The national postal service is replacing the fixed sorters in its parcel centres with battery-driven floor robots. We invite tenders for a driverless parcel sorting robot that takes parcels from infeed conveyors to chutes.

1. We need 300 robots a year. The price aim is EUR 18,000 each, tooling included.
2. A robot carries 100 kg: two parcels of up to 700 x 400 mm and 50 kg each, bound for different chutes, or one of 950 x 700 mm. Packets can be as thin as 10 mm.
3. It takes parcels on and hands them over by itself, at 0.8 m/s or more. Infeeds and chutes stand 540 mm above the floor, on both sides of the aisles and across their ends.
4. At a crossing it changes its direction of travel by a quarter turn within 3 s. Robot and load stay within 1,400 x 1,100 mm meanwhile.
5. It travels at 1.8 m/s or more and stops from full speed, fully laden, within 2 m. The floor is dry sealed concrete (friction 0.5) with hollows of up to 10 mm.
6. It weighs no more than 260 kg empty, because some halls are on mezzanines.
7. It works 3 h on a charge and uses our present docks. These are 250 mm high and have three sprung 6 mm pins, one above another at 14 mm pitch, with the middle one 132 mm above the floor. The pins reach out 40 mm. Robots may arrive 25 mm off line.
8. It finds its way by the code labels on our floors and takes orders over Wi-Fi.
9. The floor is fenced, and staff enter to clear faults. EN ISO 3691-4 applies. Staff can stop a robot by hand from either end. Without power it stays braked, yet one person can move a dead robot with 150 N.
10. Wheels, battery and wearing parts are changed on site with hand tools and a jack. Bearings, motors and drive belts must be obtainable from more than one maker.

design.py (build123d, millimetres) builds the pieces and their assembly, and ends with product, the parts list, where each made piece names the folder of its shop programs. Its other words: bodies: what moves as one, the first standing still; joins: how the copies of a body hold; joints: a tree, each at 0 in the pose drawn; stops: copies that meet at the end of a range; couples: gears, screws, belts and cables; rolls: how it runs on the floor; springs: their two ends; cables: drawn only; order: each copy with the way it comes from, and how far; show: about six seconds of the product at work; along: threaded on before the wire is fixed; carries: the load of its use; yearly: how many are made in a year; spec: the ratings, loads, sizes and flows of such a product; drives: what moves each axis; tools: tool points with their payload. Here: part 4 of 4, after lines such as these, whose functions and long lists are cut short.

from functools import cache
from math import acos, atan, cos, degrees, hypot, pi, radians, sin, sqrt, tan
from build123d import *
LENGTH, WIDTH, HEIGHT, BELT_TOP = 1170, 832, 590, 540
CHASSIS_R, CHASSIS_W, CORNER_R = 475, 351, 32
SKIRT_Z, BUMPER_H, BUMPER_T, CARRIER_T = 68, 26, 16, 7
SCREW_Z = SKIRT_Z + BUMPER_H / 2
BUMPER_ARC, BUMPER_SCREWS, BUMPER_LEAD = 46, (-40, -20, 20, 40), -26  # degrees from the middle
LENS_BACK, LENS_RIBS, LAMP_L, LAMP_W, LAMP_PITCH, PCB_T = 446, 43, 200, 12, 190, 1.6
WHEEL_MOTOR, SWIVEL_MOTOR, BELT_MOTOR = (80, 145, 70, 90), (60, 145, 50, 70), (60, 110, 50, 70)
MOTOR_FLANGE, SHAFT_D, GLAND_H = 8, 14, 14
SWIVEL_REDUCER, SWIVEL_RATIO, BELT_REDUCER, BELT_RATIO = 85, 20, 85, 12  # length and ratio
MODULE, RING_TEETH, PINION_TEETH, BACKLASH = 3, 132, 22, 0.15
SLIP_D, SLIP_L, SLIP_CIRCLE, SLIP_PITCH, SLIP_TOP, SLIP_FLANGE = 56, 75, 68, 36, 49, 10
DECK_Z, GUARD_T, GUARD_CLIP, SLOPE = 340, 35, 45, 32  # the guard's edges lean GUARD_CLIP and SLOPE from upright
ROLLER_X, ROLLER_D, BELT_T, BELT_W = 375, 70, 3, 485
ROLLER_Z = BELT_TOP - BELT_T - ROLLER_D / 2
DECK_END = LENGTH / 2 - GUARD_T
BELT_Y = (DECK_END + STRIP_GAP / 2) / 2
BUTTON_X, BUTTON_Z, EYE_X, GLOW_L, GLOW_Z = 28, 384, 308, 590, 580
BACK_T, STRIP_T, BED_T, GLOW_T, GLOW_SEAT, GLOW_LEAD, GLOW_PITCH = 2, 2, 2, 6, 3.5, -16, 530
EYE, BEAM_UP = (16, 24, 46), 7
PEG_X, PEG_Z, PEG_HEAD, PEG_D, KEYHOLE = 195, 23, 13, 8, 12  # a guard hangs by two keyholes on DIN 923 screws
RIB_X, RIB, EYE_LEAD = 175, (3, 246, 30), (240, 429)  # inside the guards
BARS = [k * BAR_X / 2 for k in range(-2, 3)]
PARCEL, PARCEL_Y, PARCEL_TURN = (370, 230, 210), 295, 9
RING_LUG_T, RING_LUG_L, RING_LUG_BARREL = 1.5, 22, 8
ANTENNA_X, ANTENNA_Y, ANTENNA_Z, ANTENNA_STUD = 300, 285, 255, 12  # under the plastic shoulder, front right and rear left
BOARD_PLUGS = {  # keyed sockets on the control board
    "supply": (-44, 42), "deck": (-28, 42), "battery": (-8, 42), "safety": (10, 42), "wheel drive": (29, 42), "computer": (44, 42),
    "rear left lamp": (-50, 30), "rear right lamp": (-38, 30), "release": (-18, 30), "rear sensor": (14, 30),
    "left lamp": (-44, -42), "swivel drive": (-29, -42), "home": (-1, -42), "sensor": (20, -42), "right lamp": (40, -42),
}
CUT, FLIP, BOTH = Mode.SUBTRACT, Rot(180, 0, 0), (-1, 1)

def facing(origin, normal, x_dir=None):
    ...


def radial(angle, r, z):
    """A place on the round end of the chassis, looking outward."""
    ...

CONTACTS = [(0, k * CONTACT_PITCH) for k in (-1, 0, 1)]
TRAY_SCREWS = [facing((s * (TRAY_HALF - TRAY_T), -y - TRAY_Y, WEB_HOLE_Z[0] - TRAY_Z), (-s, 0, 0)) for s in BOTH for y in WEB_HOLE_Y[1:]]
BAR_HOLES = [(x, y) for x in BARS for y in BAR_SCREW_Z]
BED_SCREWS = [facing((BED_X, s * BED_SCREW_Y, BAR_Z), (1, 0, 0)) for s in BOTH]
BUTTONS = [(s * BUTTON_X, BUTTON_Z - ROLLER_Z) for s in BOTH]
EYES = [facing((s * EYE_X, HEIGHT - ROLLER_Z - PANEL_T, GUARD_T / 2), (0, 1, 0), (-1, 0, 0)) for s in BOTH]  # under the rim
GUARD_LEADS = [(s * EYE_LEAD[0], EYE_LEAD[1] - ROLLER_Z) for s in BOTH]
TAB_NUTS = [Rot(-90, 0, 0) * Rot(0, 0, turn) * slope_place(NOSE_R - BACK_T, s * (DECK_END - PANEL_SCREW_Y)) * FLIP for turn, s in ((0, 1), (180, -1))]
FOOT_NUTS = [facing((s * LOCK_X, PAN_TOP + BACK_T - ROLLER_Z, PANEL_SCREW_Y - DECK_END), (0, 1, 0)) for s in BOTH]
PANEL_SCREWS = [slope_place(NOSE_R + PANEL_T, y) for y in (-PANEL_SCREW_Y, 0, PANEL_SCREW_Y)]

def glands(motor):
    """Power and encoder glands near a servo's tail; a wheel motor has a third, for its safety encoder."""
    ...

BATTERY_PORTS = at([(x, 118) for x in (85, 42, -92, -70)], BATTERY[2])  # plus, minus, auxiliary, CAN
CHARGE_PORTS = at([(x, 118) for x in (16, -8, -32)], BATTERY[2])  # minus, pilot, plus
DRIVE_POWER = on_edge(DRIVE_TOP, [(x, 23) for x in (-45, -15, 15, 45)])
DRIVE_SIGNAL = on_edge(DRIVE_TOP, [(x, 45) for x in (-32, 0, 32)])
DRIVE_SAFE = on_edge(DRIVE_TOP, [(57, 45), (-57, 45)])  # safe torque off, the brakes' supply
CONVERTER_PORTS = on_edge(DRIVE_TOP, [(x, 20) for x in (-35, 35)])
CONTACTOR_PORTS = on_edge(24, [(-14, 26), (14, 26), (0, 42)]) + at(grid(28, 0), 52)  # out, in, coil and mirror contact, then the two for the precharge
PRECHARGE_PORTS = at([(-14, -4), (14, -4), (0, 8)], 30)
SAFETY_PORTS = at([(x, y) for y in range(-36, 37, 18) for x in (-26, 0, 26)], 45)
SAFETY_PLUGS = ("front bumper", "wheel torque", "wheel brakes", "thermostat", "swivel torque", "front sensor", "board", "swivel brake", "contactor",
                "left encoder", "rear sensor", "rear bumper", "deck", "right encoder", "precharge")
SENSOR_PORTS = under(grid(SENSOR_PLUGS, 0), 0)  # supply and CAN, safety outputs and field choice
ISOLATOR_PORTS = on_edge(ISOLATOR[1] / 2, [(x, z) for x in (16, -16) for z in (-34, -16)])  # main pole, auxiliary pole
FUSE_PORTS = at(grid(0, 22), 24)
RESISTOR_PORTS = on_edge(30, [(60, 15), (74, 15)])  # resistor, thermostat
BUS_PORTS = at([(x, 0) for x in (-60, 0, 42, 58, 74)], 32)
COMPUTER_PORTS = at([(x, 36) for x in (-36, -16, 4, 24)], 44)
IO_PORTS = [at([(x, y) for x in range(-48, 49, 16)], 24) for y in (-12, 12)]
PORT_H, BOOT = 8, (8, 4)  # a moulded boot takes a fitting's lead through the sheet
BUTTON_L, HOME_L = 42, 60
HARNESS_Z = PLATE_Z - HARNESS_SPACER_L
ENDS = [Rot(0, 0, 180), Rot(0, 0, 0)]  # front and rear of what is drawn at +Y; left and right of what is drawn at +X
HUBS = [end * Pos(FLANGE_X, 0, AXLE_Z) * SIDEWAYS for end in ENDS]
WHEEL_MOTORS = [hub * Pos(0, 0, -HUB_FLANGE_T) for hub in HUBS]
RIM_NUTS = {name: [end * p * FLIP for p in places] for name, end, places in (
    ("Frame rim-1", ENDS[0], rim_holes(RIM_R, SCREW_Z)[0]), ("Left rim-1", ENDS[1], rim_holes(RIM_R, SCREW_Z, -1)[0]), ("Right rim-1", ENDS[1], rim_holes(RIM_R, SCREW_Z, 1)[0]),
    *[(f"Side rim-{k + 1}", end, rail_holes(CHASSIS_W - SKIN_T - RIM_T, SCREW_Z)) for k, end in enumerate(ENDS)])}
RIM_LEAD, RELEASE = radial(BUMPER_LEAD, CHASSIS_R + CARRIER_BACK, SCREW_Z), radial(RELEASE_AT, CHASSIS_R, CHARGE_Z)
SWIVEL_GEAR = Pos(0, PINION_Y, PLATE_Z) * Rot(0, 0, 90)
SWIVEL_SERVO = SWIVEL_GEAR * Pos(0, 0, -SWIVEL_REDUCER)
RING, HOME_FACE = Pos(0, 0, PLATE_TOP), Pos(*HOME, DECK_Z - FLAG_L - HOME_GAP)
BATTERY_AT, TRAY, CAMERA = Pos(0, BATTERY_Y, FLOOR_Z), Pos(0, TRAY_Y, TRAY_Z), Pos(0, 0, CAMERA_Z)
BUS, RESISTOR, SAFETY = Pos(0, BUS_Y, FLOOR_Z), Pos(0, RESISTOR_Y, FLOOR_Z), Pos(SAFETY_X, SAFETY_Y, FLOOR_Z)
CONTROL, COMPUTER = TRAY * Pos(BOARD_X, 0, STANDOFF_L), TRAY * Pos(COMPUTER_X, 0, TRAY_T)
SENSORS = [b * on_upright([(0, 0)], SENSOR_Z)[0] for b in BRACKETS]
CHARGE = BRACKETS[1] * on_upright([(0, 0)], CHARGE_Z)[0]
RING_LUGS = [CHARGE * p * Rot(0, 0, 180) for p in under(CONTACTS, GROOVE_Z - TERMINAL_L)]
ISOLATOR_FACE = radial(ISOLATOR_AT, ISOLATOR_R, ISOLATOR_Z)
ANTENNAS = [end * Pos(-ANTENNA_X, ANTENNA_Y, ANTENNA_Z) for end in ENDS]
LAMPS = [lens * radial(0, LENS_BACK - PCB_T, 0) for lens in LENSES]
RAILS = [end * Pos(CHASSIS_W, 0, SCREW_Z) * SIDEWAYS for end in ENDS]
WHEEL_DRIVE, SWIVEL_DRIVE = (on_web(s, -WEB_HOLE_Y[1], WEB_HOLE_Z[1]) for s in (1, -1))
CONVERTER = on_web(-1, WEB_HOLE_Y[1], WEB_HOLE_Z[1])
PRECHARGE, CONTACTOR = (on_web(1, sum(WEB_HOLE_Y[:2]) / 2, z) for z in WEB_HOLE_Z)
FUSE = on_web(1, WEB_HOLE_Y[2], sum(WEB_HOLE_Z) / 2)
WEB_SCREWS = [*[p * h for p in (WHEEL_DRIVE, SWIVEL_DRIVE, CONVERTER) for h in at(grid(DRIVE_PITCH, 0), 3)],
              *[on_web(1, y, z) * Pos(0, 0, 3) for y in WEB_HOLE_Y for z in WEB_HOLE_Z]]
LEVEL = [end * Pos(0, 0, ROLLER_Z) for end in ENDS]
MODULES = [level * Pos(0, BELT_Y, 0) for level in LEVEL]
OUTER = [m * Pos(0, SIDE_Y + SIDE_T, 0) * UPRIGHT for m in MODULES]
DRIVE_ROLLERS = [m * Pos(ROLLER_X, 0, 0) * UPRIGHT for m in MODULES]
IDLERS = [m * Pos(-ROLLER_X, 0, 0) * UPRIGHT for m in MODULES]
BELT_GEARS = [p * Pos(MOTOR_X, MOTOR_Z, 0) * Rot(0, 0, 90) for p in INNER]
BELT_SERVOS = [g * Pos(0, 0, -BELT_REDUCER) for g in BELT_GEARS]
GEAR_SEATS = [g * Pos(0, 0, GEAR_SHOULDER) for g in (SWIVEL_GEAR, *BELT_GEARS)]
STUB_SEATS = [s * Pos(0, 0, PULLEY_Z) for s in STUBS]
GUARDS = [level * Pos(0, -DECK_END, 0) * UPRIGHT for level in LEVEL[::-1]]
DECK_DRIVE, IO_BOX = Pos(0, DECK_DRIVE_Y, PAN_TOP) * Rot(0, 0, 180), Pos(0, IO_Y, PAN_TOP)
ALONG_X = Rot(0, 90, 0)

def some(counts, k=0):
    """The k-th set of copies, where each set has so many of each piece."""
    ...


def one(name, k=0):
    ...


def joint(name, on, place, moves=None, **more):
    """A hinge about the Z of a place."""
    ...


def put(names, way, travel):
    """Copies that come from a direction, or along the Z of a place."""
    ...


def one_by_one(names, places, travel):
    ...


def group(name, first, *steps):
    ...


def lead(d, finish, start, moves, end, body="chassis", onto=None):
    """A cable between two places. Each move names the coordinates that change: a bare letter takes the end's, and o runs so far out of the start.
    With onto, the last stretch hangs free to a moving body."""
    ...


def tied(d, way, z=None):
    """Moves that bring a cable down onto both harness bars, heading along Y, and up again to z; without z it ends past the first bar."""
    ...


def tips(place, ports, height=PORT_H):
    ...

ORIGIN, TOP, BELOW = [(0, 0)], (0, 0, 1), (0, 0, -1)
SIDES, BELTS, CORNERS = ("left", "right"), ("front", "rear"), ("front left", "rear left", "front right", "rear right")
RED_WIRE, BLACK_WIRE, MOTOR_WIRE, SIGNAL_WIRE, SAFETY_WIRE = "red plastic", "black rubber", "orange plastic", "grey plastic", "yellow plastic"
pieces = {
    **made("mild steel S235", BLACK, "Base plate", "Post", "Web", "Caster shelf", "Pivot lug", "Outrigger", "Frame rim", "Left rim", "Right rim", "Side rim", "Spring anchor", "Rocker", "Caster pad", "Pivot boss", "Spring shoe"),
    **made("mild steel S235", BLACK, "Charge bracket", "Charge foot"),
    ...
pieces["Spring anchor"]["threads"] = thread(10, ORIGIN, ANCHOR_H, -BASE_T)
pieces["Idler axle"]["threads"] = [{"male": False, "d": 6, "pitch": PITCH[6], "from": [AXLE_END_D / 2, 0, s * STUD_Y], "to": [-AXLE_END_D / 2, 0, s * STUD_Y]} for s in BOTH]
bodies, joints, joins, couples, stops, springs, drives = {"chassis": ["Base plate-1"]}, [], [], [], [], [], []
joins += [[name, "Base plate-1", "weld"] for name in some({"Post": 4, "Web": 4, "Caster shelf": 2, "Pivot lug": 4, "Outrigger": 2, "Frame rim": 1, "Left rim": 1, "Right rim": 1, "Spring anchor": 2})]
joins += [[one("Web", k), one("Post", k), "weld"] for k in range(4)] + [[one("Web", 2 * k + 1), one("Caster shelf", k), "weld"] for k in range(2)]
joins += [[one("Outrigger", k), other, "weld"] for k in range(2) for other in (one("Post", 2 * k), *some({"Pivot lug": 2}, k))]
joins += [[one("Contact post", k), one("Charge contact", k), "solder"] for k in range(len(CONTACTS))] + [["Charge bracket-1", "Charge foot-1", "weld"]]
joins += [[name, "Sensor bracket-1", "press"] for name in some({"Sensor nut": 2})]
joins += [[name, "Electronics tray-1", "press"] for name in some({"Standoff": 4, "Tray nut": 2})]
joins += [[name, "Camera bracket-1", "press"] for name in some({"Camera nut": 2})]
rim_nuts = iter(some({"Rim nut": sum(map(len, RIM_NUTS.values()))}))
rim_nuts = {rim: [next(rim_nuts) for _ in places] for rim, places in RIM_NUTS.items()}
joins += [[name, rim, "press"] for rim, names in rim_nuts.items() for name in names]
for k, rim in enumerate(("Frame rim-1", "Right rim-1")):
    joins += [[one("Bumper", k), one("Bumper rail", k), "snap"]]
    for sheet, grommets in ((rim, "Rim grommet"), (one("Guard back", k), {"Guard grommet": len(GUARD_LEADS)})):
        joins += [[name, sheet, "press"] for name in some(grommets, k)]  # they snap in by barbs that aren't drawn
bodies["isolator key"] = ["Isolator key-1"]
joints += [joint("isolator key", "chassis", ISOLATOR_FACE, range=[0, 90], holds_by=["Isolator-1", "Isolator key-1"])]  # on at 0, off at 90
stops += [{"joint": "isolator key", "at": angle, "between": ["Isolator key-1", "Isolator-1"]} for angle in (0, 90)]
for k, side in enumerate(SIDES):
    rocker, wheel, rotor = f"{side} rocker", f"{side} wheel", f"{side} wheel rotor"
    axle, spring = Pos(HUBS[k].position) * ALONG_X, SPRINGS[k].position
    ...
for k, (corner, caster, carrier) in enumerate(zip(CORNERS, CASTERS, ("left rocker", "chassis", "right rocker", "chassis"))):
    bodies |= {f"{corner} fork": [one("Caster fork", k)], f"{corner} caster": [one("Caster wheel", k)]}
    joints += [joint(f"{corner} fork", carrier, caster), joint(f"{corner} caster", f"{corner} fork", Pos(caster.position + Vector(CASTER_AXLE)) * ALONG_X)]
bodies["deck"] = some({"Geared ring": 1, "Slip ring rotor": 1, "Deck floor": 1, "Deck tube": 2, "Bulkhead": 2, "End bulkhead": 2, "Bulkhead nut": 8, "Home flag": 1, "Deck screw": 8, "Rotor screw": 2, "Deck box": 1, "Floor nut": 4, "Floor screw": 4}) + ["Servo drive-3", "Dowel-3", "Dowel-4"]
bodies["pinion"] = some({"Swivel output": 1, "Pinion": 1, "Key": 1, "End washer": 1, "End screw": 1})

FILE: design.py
bodies["swivel rotor"] = ["Swivel rotor-1", "Swivel sun-1"]
joints += [joint("swivel", "chassis", RING, moves="deck"), joint("pinion", "chassis", SWIVEL_GEAR), joint("swivel rotor", "chassis", SWIVEL_GEAR)]
couples += [{"follows": "pinion", "drive": "swivel", "ratio": -RING_TEETH / PINION_TEETH, "between": ["Pinion-1", "Geared ring-1"]},
            {"follows": "swivel rotor", "drive": "pinion", "ratio": SWIVEL_RATIO, "between": ["Swivel sun-1", "Swivel output-1"], "unit": True}]
drives += [{"joint": "swivel", "by": ["Swivel motor-1", "Swivel rotor-1"], "rated": 60, "peak": 180, "speed": 90, "brake": True}]
joins += [[one("Dowel", k), ("Swivel plate-1", "Geared ring-1")[k // 2], "press"] for k in range(4)]
joins += [[name, "Deck floor-1", "weld"] for name in some({"Deck tube": 2, "Bulkhead": 2, "End bulkhead": 2, "Home flag": 1})]
joins += [[name, "Deck floor-1", "press"] for name in some({"Floor nut": 4})]

# Belts: 1.27 N m x 12 x 0.9 is 13.7 N m at 250 rpm, which is 1 m/s. 50 kg at 3 m/s2 asks 12; the drive stops at 20, and the belt slips at 26.
# The toothed belt then pulls 430 and 710 N, of the 930 that it is allowed.
for k, end in enumerate(BELTS):
    roller, idler, pulley, rotor = f"{end} belt", f"{end} idler", f"{end} pulley", f"{end} belt rotor"
    bodies["deck"] += some({
        "Inner plate": 1, "Outer plate": 1, "Cross bar": len(BARS), "Bar screw": 2 * len(BAR_HOLES), "Slider bed": 1, "Bed screw": 2, "Strip bearer": 2, "Bearer screw": 4,
        "Bearing housing": 2, "Housing screw": 8, "Drive bearing outer": 2, "Idler axle": 1, "Idler bearing inner": 2, "Tension lug": 2, "Lug screw": 4, "Tension stud": 2,
        "Belt": 1, "Belt reducer": 1, "Belt reducer screw": 4, "Belt motor": 1, "Toothed belt": 1, "Module screw": 4, "Module washer": 8, "Module shim": 2, "Plate screw": 4,
        "Guard stud": 2, "Guard back": 1, "Guard rib": 2, "Guard rim": 1, "Guard face": 1, "Guard nut": 4, "Guard screw": 2, "Fitting nut": 2, "Guard grommet": len(GUARD_LEADS),
        "Stop button": 1, "Push button": 1, "Button nut": 2, "Photo eye": 2, "Eye screw": 2, "Light strip": 1, "Light strip screw": 2,
        "Centre strip": 1, "Strip nut": 1, "Strip screw": 2, "Side panel": 1, "Panel nut": 2, "Panel washer": 3, "Panel screw": 3, "Flange screw": 2}, k)
    bodies["deck"] += some({"Motor screw": 4}, k + 1)
    shaft_end = {"Key": 1, "End washer": 1, "End screw": 1}
    bodies[roller] = some({"Roller tube": 1, "Drive stub": 1, "Tail stub": 1, "Drive bearing inner": 2, "Roller pulley": 1}, k) + some(shaft_end, k + 3)
    bodies[idler] = [one("Roller tube", k + 2), *some({"Idler cup": 2, "Idler bearing outer": 2}, k)]
    bodies[pulley] = some({"Belt output": 1, "Motor pulley": 1}, k) + some(shaft_end, k + 1)
    bodies[rotor] = some({"Belt rotor": 1, "Belt sun": 1}, k)
    along = lambda place: facing(place.position, (0, 1, 0))  # a positive turn runs the belt's top toward +X
    joints += [joint(roller, "deck", along(DRIVE_ROLLERS[k])), joint(idler, "deck", along(IDLERS[k])), joint(pulley, "deck", along(BELT_GEARS[k])), joint(rotor, "deck", along(BELT_GEARS[k]))]
    couples += [{"follows": idler, "drive": roller, "between": [one("Roller tube", k + 2), one("Roller tube", k)], "belt": one("Belt", k)},
                {"follows": pulley, "drive": roller, "between": [one("Motor pulley", k), one("Roller pulley", k)], "belt": one("Toothed belt", k)},
                {"follows": rotor, "drive": pulley, "ratio": BELT_RATIO, "between": [one("Belt sun", k), one("Belt output", k)], "unit": True}]
    drives += [{"joint": roller, "by": [one("Belt motor", k), one("Belt rotor", k)], "rated": 13, "peak": 20, "speed": 1500}]
    for i, stub in enumerate(("Drive stub", "Tail stub")):
        n = 2 * k + i
        joins += [[one(stub, k), one("Roller tube", k), "press"], [one("Drive bearing inner", n), one(stub, k), "press"],
                  [one("Idler cup", n), one("Roller tube", k + 2), "press"], [one("Idler bearing outer", n), one("Idler cup", n), "press"]]
    joins += [[one(name, k), one("Guard rim", k), "weld"] for name in ("Guard back", "Guard face")]  # TIG, ground flush with the edges eased
    joins += [[name, one("Guard back", k), "weld"] for name in some({"Guard rib": 2}, k)]
    joins += [[name, one(sheet, k), "press"] for sheet, nuts in (("End bulkhead", {"Bulkhead nut": 4}), ("Guard back", {"Guard nut": 4, "Fitting nut": 2}), ("Centre strip", "Strip nut"), ("Side panel", {"Panel nut": 2})) for name in some(nuts, k)]
    joins += [[name, one(("Front band", "Rear band")[k]), "glue"] for name in some({"Sensor window": 1, "Light lens": 2}, k)]  # a polyurethane that stays elastic

THROW = 360
bodies["parcel"] = ["Parcel-1"]
joints += [{"name": "parcel", "type": "slide", "on": "deck", "moves": "parcel", "at": [0, PARCEL_Y, BELT_TOP], "axis": [1, 0, 0], "range": [0, THROW], "loose": True}]

# Rails
#   50.4 V, 100 A: battery, main fuse, isolator, contactor, bus block. From there 60 A on 10 mm2 to the wheel drive (50 A at its peak), 20 A to the swivel drive and, through the slip ring, 30 A to the deck drive.
#   Precharge: it bridges the open contactor through 22 ohm (2.6 A at the most); the contactor closes once the drives report 90% of the pack's voltage.
#   Braking: charging ends at 56.7 V. From 58.5 V the wheel drive's chopper puts up to 1700 W into the brake resistor; the wheels return 1530 W at the most.
#   If the chopper fails short, the resistor's thermostat drops the contactor and the precharge relay at 120 C, after about 40 s.
#   50.4 V, 5 A: the battery's fused auxiliary plug, through the isolator's second pole, to the converter. It stays on when the contactor drops.
#   Isolator: worked from outside. Off, it parts both lines from the pack; with its key out, no button wakes the robot.
#   On and off: either push button closes the battery's wake line, through deck box, slip ring and control board; held for 5 s, it puts the pack to sleep.
#   24 V, 8 A: converter to control board; from there, each behind a fast fuse of its own, the computer, the drives' logic, (2.5 A) the safety controller and through it the brakes, sensors, lamps and (1.6 A) the slip ring and deck box.
#   Brake release: 24 V from a hand-held pack at the socket in the rear band goes through the control board to the drives' forced-release inputs. A dead robot is then pushed with 100 N.
#   Charging: three contacts (plus, minus, pilot) to the battery's own charge switch; they are dead until the dock meets the pilot. Each lead has a ring lug on its contact's post, and a slack loop to its plug on the pack.
# Loads
#   Wheel motors (20 A rated, 30 A limit), their brakes and encoders: wheel drive, channels 1 and 2; the brake resistor is on its chopper.
#   Swivel motor, brake and encoder: swivel drive. Belt motors and encoders: deck drive, channels 1 and 2. Each has a motor cable and an encoder cable.
# Stop circuit: the yellow cables, which share no plug with a steady 24 V and pass neither board nor deck box
#   In: both stop buttons on two channels, each with its own test pulses, so that a short to anything is seen; each obstacle sensor's two pulsed outputs; each bumper on four wires;
#   each wheel motor's safety encoder; the brake resistor's thermostat; the contactor's mirror contact. Only the push buttons' reset comes over the control board.
#   Out: two safe-torque-off channels to each drive; the brakes' supply and the contactor's coil, each on both poles; the precharge relay; the choice of stop field, by the measured speed.
#   A stop has the drives ramp down at 2 m/s2, and the encoders watch the ramp. At standstill, or at once if a wheel runs 0.1 m/s over the ramp,
#   torque, brake supply and contactor are cut, and the spring brakes close, whatever the drives do.
#   The stop field is 2.6 m at the full 2.18 m/s: 0.16 to the nose, 0.55 for 0.25 s of response, and 1.19 of ramp, or 1.7 if the laden robot skids at a friction of 0.3.
#   A reset lets the robot back off a pressed bumper for 3 s; the encoders allow only 0.1 m/s, and only away from that end.
#   The slip ring's small ways: 24 V, ground, CAN (2), wake, reset, stop channels (4), safe torque off (2).
# Each cable of several cores is drawn as one, and its plugs and the ties on harness bars and bulkheads are left out
plug = {name: CONTROL * Pos(x, y, PCB_T) for name, (x, y) in BOARD_PLUGS.items()}
plus, minus, auxiliary, battery_can = tips(BATTERY_AT, BATTERY_PORTS)
fuse, contactor, bus, converter, computer = tips(FUSE, FUSE_PORTS), tips(CONTACTOR, CONTACTOR_PORTS), tips(BUS, BUS_PORTS), tips(CONVERTER, CONVERTER_PORTS), tips(COMPUTER, COMPUTER_PORTS)
precharge, isolator, resistor = tips(PRECHARGE, PRECHARGE_PORTS), tips(ISOLATOR_FACE, ISOLATOR_PORTS), tips(RESISTOR, RESISTOR_PORTS)
safety = dict(zip(SAFETY_PLUGS, tips(SAFETY, SAFETY_PORTS)))
front_sensor, rear_sensor = (tips(sensor, SENSOR_PORTS) for sensor in SENSORS)
wheel_safe, swivel_safe, deck_safe = (tips(drive, DRIVE_SAFE) for drive in (WHEEL_DRIVE, SWIVEL_DRIVE, DECK_DRIVE))
wheel_power, swivel_power, deck_power = (tips(drive, DRIVE_POWER) for drive in (WHEEL_DRIVE, SWIVEL_DRIVE, DECK_DRIVE))
wheel_signal, swivel_signal, deck_signal = (tips(drive, DRIVE_SIGNAL) for drive in (WHEEL_DRIVE, SWIVEL_DRIVE, DECK_DRIVE))
left_motor, right_motor = (tips(motor, glands(WHEEL_MOTOR), GLAND_H) for motor in WHEEL_MOTORS)
swivel_motor = tips(SWIVEL_SERVO, glands(SWIVEL_MOTOR), GLAND_H)
front_motor, rear_motor = (tips(motor, glands(BELT_MOTOR), GLAND_H) for motor in BELT_SERVOS)
front_row, rear_row = (tips(IO_BOX, row) for row in IO_PORTS)
bumpers = [end * radial(BUMPER_LEAD, CHASSIS_R + CARRIER_T, SCREW_Z) for end in ENDS]
lamps = [lamp * FLIP for lamp in LAMPS]
cables = [
    lead(7, RED_WIRE, plus, "z282 x200,y z x", fuse[1]),
    lead(7, RED_WIRE, fuse[0], "x225 y310 z288 x-195 x,y z", isolator[1]),
    lead(7, RED_WIRE, isolator[0], "z262 x-205,y,z288 x z", contactor[1]),
    lead(7, RED_WIRE, contactor[0], f"z{HARNESS_Z + 3.5} x y z", bus[3]),
    lead(7, BLACK_WIRE, minus, f"z{HARNESS_Z + 3.5} y z", bus[2]),
    lead(3, RED_WIRE, contactor[3], "o16 z x", precharge[0]),
    lead(3, RED_WIRE, contactor[4], "o16 z x", precharge[1]),
    lead(12, BLACK_WIRE, bus[4], "z180 y,z260 x z", wheel_power[3]),
    lead(8, BLACK_WIRE, bus[0], "z195 y-188,z255 y x z", swivel_power[0]),
    lead(8, BLACK_WIRE, bus[1], "z170 y z", RING * Pos(0, -10, -SLIP_L)),
    lead(8, MOTOR_WIRE, wheel_power[2], f"z273 x104 {tied(8, 1)}", right_motor[0], onto="right rocker"),
    lead(5, SIGNAL_WIRE, wheel_signal[2], f"z243 x90 {tied(5, 1)}", right_motor[1], onto="right rocker"),
    lead(8, MOTOR_WIRE, wheel_power[1], f"z268 x-90 {tied(8, 1)}", left_motor[0], onto="left rocker"),
    lead(5, SIGNAL_WIRE, wheel_signal[1], f"z243 x-75 {tied(5, 1)}", left_motor[1], onto="left rocker"),
    lead(6, MOTOR_WIRE, swivel_power[1], "z246 x-100 y z x", swivel_motor[0]),
    lead(5, SIGNAL_WIRE, swivel_signal[1], "z240 x-118 y z x", swivel_motor[1]),
    lead(5, BLACK_WIRE, resistor[0], "y-255 z238 y x z", wheel_power[0]),
    lead(6, BLACK_WIRE, auxiliary, "z250 y385,x-150 x,y z", isolator[3]),
    lead(6, BLACK_WIRE, isolator[2], "z250 x,y z", converter[0]),
    lead(5, BLACK_WIRE, converter[1], f"z252 x {tied(5, -1, 265)} y z", plug["supply"]),
    lead(7, SIGNAL_WIRE, plug["deck"], "z185 y x z", RING * Pos(-10, 8, -SLIP_L)),
    lead(4, SIGNAL_WIRE, plug["battery"], f"z262 {tied(4, 1, 258)} y z", battery_can),
    lead(5, SIGNAL_WIRE, plug["safety"], "z160 y-146 x92 x,y z", safety["board"]),
    lead(4, SAFETY_WIRE, bumpers[0], "o-57 z262 x-226,y z112 x z", safety["front bumper"]),
    lead(4, SAFETY_WIRE, bumpers[1], "o-57 z240 x215,y290 y0 x,y z", safety["rear bumper"]),
    lead(4, SAFETY_WIRE, front_sensor[1], "y-408 z240 x140 x228,y-330 y-180 x,y z", safety["front sensor"]),
    lead(4, SAFETY_WIRE, rear_sensor[1], "y396 z240 x114 y170 y110,z247 y20 x,y,z205 z", safety["rear sensor"]),
    lead(4, SAFETY_WIRE, resistor[1], "y-215 z122 x,y z", safety["thermostat"]),
    lead(5, SAFETY_WIRE, safety["left encoder"], "z150 x z215 y-55", left_motor[2], onto="left rocker"),
    lead(5, SAFETY_WIRE, safety["right encoder"], "z195 y-45", right_motor[2], onto="right rocker"),
    lead(4, SAFETY_WIRE, safety["wheel torque"], "z250 x,y z", wheel_safe[0]),
    lead(4, SAFETY_WIRE, safety["wheel brakes"], "z250 x212,y-200 y x z", wheel_safe[1]),
    lead(4, SAFETY_WIRE, safety["swivel torque"], "z134 x118,y-158 x-212 z250 y x z", swivel_safe[0]),
    lead(4, SAFETY_WIRE, safety["swivel brake"], "z146 x108,y-158 x z250 y z", swivel_safe[1]),
    lead(6, SAFETY_WIRE, safety["deck"], "z178 x10,y-60 y z", RING * Pos(10, 8, -SLIP_L)),
    lead(4, SAFETY_WIRE, safety["contactor"], "z247 x128,y-30 y120 x,y170 y z", contactor[2]),
    lead(4, SAFETY_WIRE, safety["precharge"], "z247 x136,y-10 y120 x200,y180 z y x", precharge[2]),
    lead(4, SIGNAL_WIRE, plug["wheel drive"], "z256 y x z", wheel_signal[0]),
    lead(4, SIGNAL_WIRE, plug["swivel drive"], "z250 y x z", swivel_signal[2]),
    lead(5, SIGNAL_WIRE, plug["computer"], "z200 x,y z", computer[0]),
    lead(4, SIGNAL_WIRE, plug["home"], "z205 y-190 x,y z", HOME_FACE * Pos(0, 0, -HOME_L)),
    lead(4, SIGNAL_WIRE, lamps[0], "o26 z276 x,y z", plug["left lamp"]),
    lead(4, SIGNAL_WIRE, lamps[1], "o26 z276 x,y z", plug["right lamp"]),
    lead(4, SIGNAL_WIRE, lamps[2], f"o26 z275 y400 x {tied(4, -1, 275)} y z", plug["rear right lamp"]),
    lead(4, SIGNAL_WIRE, lamps[3], f"o26 z275 x {tied(4, -1, 275)} y z", plug["rear left lamp"]),
    lead(4, BLACK_WIRE, RELEASE * Pos(0, 0, -13), f"o-35 z248 x,y380 {tied(4, -1, 248)} y z", plug["release"]),
    lead(4, SIGNAL_WIRE, front_sensor[0], "y-408 x y z", plug["sensor"]),
    lead(4, SIGNAL_WIRE, rear_sensor[0], f"y408 z240 x {tied(4, -1, 238)} y z", plug["rear sensor"]),
    lead(5, SIGNAL_WIRE, CAMERA * Pos(18, -28 - PORT_H, 22), "y-75 z195 x y z", computer[3]),
    lead(3, BLACK_WIRE, ANTENNAS[0] * Pos(0, 0, -ANTENNA_STUD), "z228 x270 z287 x z232 y,z190 z", computer[2]),
    lead(3, BLACK_WIRE, ANTENNAS[1] * Pos(0, 0, -ANTENNA_STUD), f"z228 x-270 z266 x50 {tied(3, -1, 225)} y-270 x,y z", computer[1]),

    *[lead(6, colour, lug * facing((RING_LUG_L, 0, RING_LUG_BARREL / 2), (1, 0, 0)), f"x{x} z268 x,y z", port)
      for colour, lug, x, port in zip((BLACK_WIRE, SIGNAL_WIRE, RED_WIRE), RING_LUGS, (70, 59, 48), tips(BATTERY_AT, CHARGE_PORTS))],
    lead(8, BLACK_WIRE, RING * Pos(0, 6, SLIP_TOP), "z x,y200 y", deck_power[1], "deck"),
    lead(7, SIGNAL_WIRE, RING * Pos(-5, -5, SLIP_TOP), "z404 x,y z", rear_row[2], "deck"),
    lead(4, SAFETY_WIRE, RING * Pos(-8, 3, SLIP_TOP), "z400 x,y200 y250,z y", deck_safe[0], "deck"),
    lead(4, SIGNAL_WIRE, deck_signal[1], "y z", rear_row[3], "deck"),
    lead(6, MOTOR_WIRE, deck_power[0], "y z x", rear_motor[0], "deck"),
    lead(5, SIGNAL_WIRE, deck_signal[0], "y z x", rear_motor[1], "deck"),
    lead(6, MOTOR_WIRE, deck_power[3], "y z x", front_motor[0], "deck"),
    lead(5, SIGNAL_WIRE, deck_signal[2], "y z x", front_motor[1], "deck"),
]
for guard, row, s, way in zip(GUARDS, (front_row, rear_row[::-1]), BOTH, ((4, -8), (8, 2))):
    hollow = s * (DECK_END + GUARD_T / 2)
    stop_button, push_button = (guard * Pos(*button, GUARD_T - BUTTON_L) for button in BUTTONS)
    cables += [lead(4, SIGNAL_WIRE, row[i], f"z{EYE_LEAD[1]} y{s * 480} x{-s * side * EYE_LEAD[0]} y{hollow} z490 x z", guard * eye * Pos(0, 0, -EYE[2]), "deck") for i, side, eye in zip((0, 6), BOTH, EYES)]
    cables += [lead(4, SIGNAL_WIRE, row[2], f"z{EYE_LEAD[1]} y{hollow} z y", guard * Pos(GLOW_LEAD, GLOW_Z - ROLLER_Z, BOOT[1]), "deck"),
               lead(4, SIGNAL_WIRE, row[5], f"z{EYE_LEAD[1]} y{s * 410} x,y{s * 500},z y", push_button, "deck"),
               lead(4, SAFETY_WIRE, RING * Pos(*way, SLIP_TOP), f"z418 x,y{s * 100} y{s * 410} y{s * 500},z y", stop_button, "deck")]


def gearmotor(name, place, screws, k=0):
    """A servo goes on its reducer from behind."""
    return [put(some({f"{name} motor": 1, f"{name} rotor": 1}, k), place * FLIP, 40), put(screws, place * FLIP, 25)]


def shaft_key(n, seat):
    return put(one("Key", n), seat * ALONG_X, 10)


def shaft_washer(n, seat):
    return [put(one("End washer", n), seat, 10), put(one("End screw", n), seat, 16)]


# Service, all with the isolator off and its key out:
#   Battery: bumper out of its rail, rear band and charge bracket off, plugs and two screws out; it slides out backward on the base plate.
#   Wheel: side rail off, shell half drawn sideways off its grommets, side rim off; the wheel comes off its hub outward.
#   Belt: it is tensioned while it runs, through the holes in the guard's tip and the centre strip's nose. For a new one, panels, strips and guard come off,
#   the module is lifted out and stood on its inner side, and the outer plate is drawn off its bearing; with the idler run in, the belt lifts off.
order = [{"put": ["Base plate-1"]}, *[put(some({name: n}), TOP, 20) for name, n in (("Post", 4), ("Web", 4), ("Caster shelf", 2), ("Pivot lug", 4), ("Outrigger", 2), ("Spring anchor", 2))]]
order += [group(rim.lower(), rim, *one_by_one(rim_nuts[rim], places, 8)) for rim, places in RIM_NUTS.items()]
order += [put(f"@{rim}-1", TOP, 60) for rim in ("frame rim", "left rim", "right rim")]
for k, (side, hub) in enumerate(zip(SIDES, HUBS)):
    order += [
        group(f"{side} wheel", one("Wheel hub", k), {"put": [one("Tyre", k)], "in_place": "poured"}),
        group(f"{side} drive", one("Rocker", k), put(one("Pivot boss", k), hub, 50), put(one("Spring shoe", k), (0, 1, 0), 20), put(one("Caster pad", k), BELOW, 12),
              *one_by_one(some({"Pivot bush": 2}, k), [hub, hub * FLIP], 25),
              put(some({"Hub reducer": 1, "Hub output": 1, "Hub sun": 1}, k), hub * FLIP, 60), put(some({"Hub screw": 4}, k), hub * FLIP, 30),
              *gearmotor("Wheel", hub, some({"Wheel motor screw": 4}, k), k)),
        put(one("Lock nut", k), TOP, 20), put(one("Pad washer", k), TOP, 20), put(one("Droop pad", k), TOP, 20), put(f"@{side} drive", TOP, 260),
        put(one("Pivot pin", k), hub, 100), put(some({"Pin screw": 2}, k), TOP, 16), put(one("Spring", k), TOP, 20),
        group(f"{side} spring bolt", one("Spring bolt", k), put(one("Spring seat", k), BELOW, 165), put(one("Bump pad", k), BELOW, 90)), put(f"@{side} spring bolt", TOP, 165),
    ]
order += [put(some({"Caster plate": 1, "Caster fork": 1, "Caster wheel": 1}, k), BELOW, 80) for k in range(4)] + [put(some({"Caster screw": 16}), BELOW, 70)]
order += [
    group("camera bracket", "Camera bracket-1", put(some({"Camera nut": 2}), BELOW, 8)),
    put("@camera bracket", TOP, 120), put(some({"Bracket screw": 4}), TOP, 12), put("Camera-1", TOP, 40), put(some({"Camera screw": 2}), TOP, 10),
    put(["Bus block-1", "Brake resistor-1", "Safety controller-1"], TOP, 250), put(some({"Base screw": 6, "Battery stud": 2}), TOP, 14),
    group("front sensor", "Sensor bracket-1", put(some({"Sensor nut": 2}), SENSORS[0] * FLIP, 8), put("Obstacle sensor-1", SENSORS[0], 15), put(some({"Sensor screw": 2}), SENSORS[0], 10)),
    *[group(f"contact {k + 1}", one("Charge contact", k), put(one("Contact post", k), CHARGE * FLIP, 8)) for k in range(len(CONTACTS))],
    group("rear sensor", "Charge foot-1", put("Charge bracket-1", TOP, 10), put(["Obstacle sensor-2", "Charge block-1"], CHARGE, 15),
          put(some({"Sensor screw": 2}, 1), CHARGE, 10), put(some({"Block screw": 2}), CHARGE * FLIP, 20),
          *[put(f"@contact {k + 1}", CHARGE, 50) for k in range(len(CONTACTS))], put(some({"Contact screw": 6}), CHARGE, 14),
          put(some({"Ring lug": 3}), CHARGE * FLIP, 10), put(some({"Terminal screw": 3}), CHARGE * FLIP, 14)),
    put("@front sensor", TOP, 200), put(["Bracket screw-5", "Bracket screw-6"], TOP, 12),
    group("tray", "Electronics tray-1", put(some({"Standoff": 4, "Tray nut": 2}), BELOW, 15)), put("@tray", TOP, 130), put(some({"Tray shim": 2}), TOP, 110),
    *one_by_one(some({"Tray washer": 4}), TRAY_SCREWS, 8), *one_by_one(some({"Tray screw": 4}), TRAY_SCREWS, 12),
    put(["Control board-1", "Computer-1"], TOP, 130), put(some({"Board screw": 4, "Computer screw": 2}), TOP, 12),
    put(["Servo drive-1", "Precharge-1", "Main fuse-1", "Servo drive-2", "Converter-1"], TOP, 130), put("Contactor-1", TOP, 90), *one_by_one(some({"Web screw": len(WEB_SCREWS)}), WEB_SCREWS, 12),
    group("isolator", "Isolator bracket-1", put(["Isolator-1", "Isolator key-1"], ISOLATOR_FACE * FLIP, 30), put(some({"Isolator screw": 4}), ISOLATOR_FACE, 12)),
    put("@isolator", TOP, 130), put(some({"Shelf screw": 2}), TOP, 12),
    *[group(f"antenna {k + 1}", one("Antenna bracket", k), put(one("Antenna", k), TOP, 16), put(one("Antenna nut", k), BELOW, 14)) for k in range(2)],
    put("@antenna 1", TOP, 60), put("@antenna 2", TOP, 60), put(some({"Antenna screw": 4}), TOP, 12),
    group("slewing ring", ["Geared ring-1", "Inner ring-1"], put(some({"Dowel": 2}, 1), TOP, 20)),  # an anvil backs the geared ring, so that the balls bear none of the press's force
    group("swivel", "Swivel plate-1", put(some({"Dowel": 2}), TOP, 15), put("@slewing ring", TOP, 30), put(some({"Ring screw": 8}), TOP, 50),
          put(["Swivel reducer-1", "Swivel output-1", "Swivel sun-1"], BELOW, 45), put(some({"Swivel reducer screw": 4}), TOP, 40),
          shaft_key(0, GEAR_SEATS[0]), put("Pinion-1", TOP, 50), *shaft_washer(0, GEAR_SEATS[0]),
          put(["Slip ring-1", "Slip ring rotor-1"], TOP, 90), put(some({"Slip ring screw": 4, "Rotor screw": 2}), TOP, 16), put(some({"Shell spacer": 4}), TOP, 16),
          group("home switch", "Home switch-1", put("Switch nut-1", BELOW, 20)), put("@home switch", BELOW, 45), put("Switch nut-2", TOP, 35),
          put(some({"Shell washer": 4}), TOP, 8), put(some({"Shell grommet": 4}), TOP, 12), put(some({"Shell screw": 4}), TOP, 25),
          *[put(some(names), BELOW, 16) for names in ({"Harness spacer": 4}, {"Harness bar": 2}, {"Harness screw": 4})]),
    put("@swivel", TOP, 250), put(some({"Post screw": 4}), TOP, 35), put(["Swivel motor-1", "Swivel rotor-1"], BELOW, 190), put(some({"Motor screw": 4}), BELOW, 25),
    put("Battery-1", (0, 1, 0), 390), put(some({"Battery screw": 2}), TOP, 14), put("@rear sensor", (0, 1, 0), 70), put(some({"Toe screw": 2}), TOP, 14),
]
for k, (side, hub) in enumerate(zip(SIDES, HUBS)):
    order += [put(f"@{side} wheel", hub, 100), put(some({"Wheel screw": 6}, k), hub, 35), put(f"@side rim-{k + 1}", hub, 30), put(some({"Rim screw": 2}, k), TOP, 12)]
order += [
    group("end bulkhead 1", "End bulkhead-1", put(some({"Bulkhead nut": 4}), OUTER[0], 8)), group("end bulkhead 2", "End bulkhead-2", put(some({"Bulkhead nut": 4}, 1), OUTER[1], 8)),
    group("deck frame", "Deck floor-1", put(some({"Floor nut": 4, "Home flag": 1}), BELOW, 8), put(some({"Deck tube": 2}), TOP, 25), put(some({"Bulkhead": 2}), TOP, 50),
          put("@end bulkhead 1", TOP, 50), put("@end bulkhead 2", TOP, 50)),
    put("@deck frame", TOP, 30), put(some({"Deck screw": 8}), TOP, 20), put(["Servo drive-3", "Deck box-1"], TOP, 120), put(some({"Floor screw": 4}), TOP, 10),
    put("Shell-1", (-1, 0, 0), 360), put("Shell-2", (1, 0, 0), 360),
]
for k, (end, s) in enumerate(zip(BELTS, BOTH)):
    pair, socket = (2 * k, 2 * k + 1), [put("Release socket-1", RELEASE, 16), put("Socket nut-1", RELEASE * FLIP, 14)]
    order += [group(f"lamp {n + 1}", one("Light lens", n), put(one("Lamp board", n), lamps[n], 10), put(some({"Lamp screw": 2}, n), lamps[n], 12)) for n in pair]
    order += [group(f"{end} band", one(("Front band", "Rear band")[k]), put(one("Sensor window", k), (0, -s, 0), 10), *[put(f"@lamp {n + 1}", lamps[n], 15) for n in pair], *(socket if end == "rear" else [])),
              put(f"@{end} band", (0, s, 0), 220), put(one("Bumper rail", k), (0, s, 0), 40),
              *one_by_one(some({"Bumper screw": len(BUMPER_SCREWS)}, k), [ENDS[k] * radial(a, 0, 0) for a in BUMPER_SCREWS], 20),
              put(one("Rim grommet", k), ENDS[k] * RIM_LEAD, 16), put(one("Bumper", k), (0, s, 0), 40)]
order += [step for k, rail in enumerate(RAILS) for step in (put(one("Side rail", k), rail, 15), put(some({"Rail screw": 4}, k), rail, 20))]
for k, (end, s) in enumerate(zip(BELTS, BOTH)):
    inward, outward, tail = (0, -s, 0), (0, s, 0), (s, 0, 0)
    both_ends = ((2 * k, inward), (2 * k + 1, outward))
    bearing = lambda name, n: some({f"{name} bearing inner": 1, f"{name} bearing outer": 1}, n)
    order += [group(f"cup {n + 1}", one("Idler cup", n), put(bearing("Idler", n), -Vector(way), 20)) for n, way in both_ends]
    order += [group(f"side plate {n + 1}", one(plate, k), put(one("Bearing housing", n), -Vector(way), 10), put(some({"Housing screw": 4}, n), way, 25))
              for (n, way), plate in zip(both_ends, ("Inner plate", "Outer plate"))]
    order += [
        group(f"{end} roller", one("Roller tube", k), put(one("Drive stub", k), inward, 20), put(one("Tail stub", k), outward, 20), *[put(bearing("Drive", n), way, 55) for n, way in both_ends]),
        group(f"{end} idler", one("Roller tube", k + 2), put(one("Idler axle", k), outward, 560), *[put(f"@cup {n + 1}", way, 50) for n, way in both_ends]),
        group(f"{end} gearmotor", some({"Belt reducer": 1, "Belt output": 1, "Belt sun": 1}, k), *gearmotor("Belt", BELT_GEARS[k], some({"Motor screw": 4}, k + 1), k)),
        group(f"{end} pulleys", some({"Motor pulley": 1, "Roller pulley": 1}, k), {"put": [one("Toothed belt", k)], "in_place": "wound"}),  # an endless belt, laid round both
        group(f"{end} module", f"@side plate {2 * k + 1}", put(some({"Cross bar": len(BARS)}, k), outward, 20), put(some({"Bar screw": len(BAR_HOLES)}, 2 * k), inward, 25),
              put(some({"Strip bearer": 2}, k), inward, 20), put(some({"Bearer screw": 4}, k), outward, 25), put(one("Slider bed", k), TOP, 40),
              *one_by_one(some({"Bed screw": 2}, k), [MODULES[k] * p for p in BED_SCREWS], 16), put(f"@{end} roller", outward, 60), put(f"@{end} idler", outward, 40),
              put(one("Belt", k), outward, 530), put(f"@side plate {2 * k + 2}", outward, 40), put(some({"Bar screw": len(BAR_HOLES)}, 2 * k + 1), outward, 25),
              *[step for n, way in both_ends for step in (put(one("Tension lug", n), way, 20), put(some({"Lug screw": 2}, n), way, 30), put(one("Tension stud", n), -Vector(tail), 65))],
              put(f"@{end} gearmotor", outward, 45), put(some({"Belt reducer screw": 4}, k), inward, 25), shaft_key(k + 1, GEAR_SEATS[k + 1]), shaft_key(k + 3, STUB_SEATS[k]),
              put(f"@{end} pulleys", inward, 30), *shaft_washer(k + 1, GEAR_SEATS[k + 1]), *shaft_washer(k + 3, STUB_SEATS[k])),
        put(f"@{end} module", TOP, 180), put(some({"Module washer": 4}, k), outward, 8), put(some({"Module screw": 4}, k), outward, 20),
        *one_by_one(some({"Module shim": 2}, k), [-Vector(tail), tail], 90), put(some({"Module washer": 4}, k + 2), outward, 8), put(some({"Plate screw": 4, "Guard stud": 2}, k), outward, 30),
        group(f"{end} guard", one("Guard back", k), put(some({"Fitting nut": 2}, k), outward, 8), *one_by_one(some({"Guard nut": 4}, k), [GUARDS[k] * p for p in FOOT_NUTS + TAB_NUTS], 8),
              put(some({"Guard rib": 2}, k), outward, 20), put(one("Guard rim", k), outward, 40), put(one("Guard face", k), outward, 20),
              put(some({"Stop button": 1, "Push button": 1}, k), outward, 50), put(some({"Button nut": 2}, k), inward, 50),
              put(some({"Photo eye": 2, "Light strip": 1, "Guard grommet": len(GUARD_LEADS)}, k), inward, 30), put(some({"Eye screw": 2}, k), TOP, 12), put(some({"Light strip screw": 2}, k), inward, 18)),
        {"put": [f"@{end} guard"], "path": [[0, 0, KEYHOLE], [0, 60 * s, 0]]}, put(some({"Guard screw": 2}, k), BELOW, 14),
    ]
for k, (side, s) in enumerate(zip(SIDES, BOTH)):
    slope = LEVEL[k] * PANEL_SCREWS[0]
    order += [
        group(f"{side} strip", one("Centre strip", k), put(one("Strip nut", k), slope * FLIP, 8)), put(f"@{side} strip", (s, 0, 0), 420), put(some({"Strip screw": 2}, k), TOP, 14),
        group(f"{side} panel", one("Side panel", k), put(some({"Panel nut": 2}, k), TOP, 8)), put(f"@{side} panel", (s, 0, 0), 130),
        put(some({"Panel washer": 3}, k), slope, 8), put(some({"Panel screw": 3}, k), slope, 16), put(some({"Flange screw": 2}, k), BELOW, 12),
    ]
order += [put("Parcel-1", TOP, 60)]

BELT_TURN = round(degrees(THROW / (ROLLER_D / 2 + BELT_T)))
product = {
    "name": "Twin-belt parcel sorting robot",
    "yearly": 300,
    "pieces": pieces,
    "bodies": bodies,
    "joins": joins,
    "joints": joints,
    "stops": stops,
    "couples": couples,
    "springs": springs,
    "drives": drives,
    "tools": [{"on": one("Slider bed", k), "at": [0, s * BELT_Y, BELT_TOP], "payload_kg": 50} for k, s in enumerate(BOTH)],
    "rolls": {"along": [0, -1, 0], "wheels": [[f"{side} wheel", one("Tyre", k)] for k, side in enumerate(SIDES)] + [[f"{corner} caster", one("Caster wheel", k)] for k, corner in enumerate(CORNERS)]},
    "cables": cables,
    "order": order,
    "carries": [{"on": some({"Slider bed": 2}), "newtons": 981}],
    "show": [
        {"light": True, "seconds": 0.3},
        {"move": {"roll": 700}, "seconds": 1.4},
        {"move": {"swivel": 90}, "seconds": 1.2},
        {"move": {"front belt": BELT_TURN, "rear belt": BELT_TURN, "parcel": THROW}, "seconds": 1},
        {"move": {"front belt": 0, "rear belt": 0, "parcel": 0}, "seconds": 1},
        {"move": {"swivel": 0, "roll": 0}, "seconds": 1.5},
    ],
    "spec": {"size": [LENGTH + 2 * 34, WIDTH, HEIGHT], "grams": 235000, "volts": 50.4, "run_hours": 3},
}
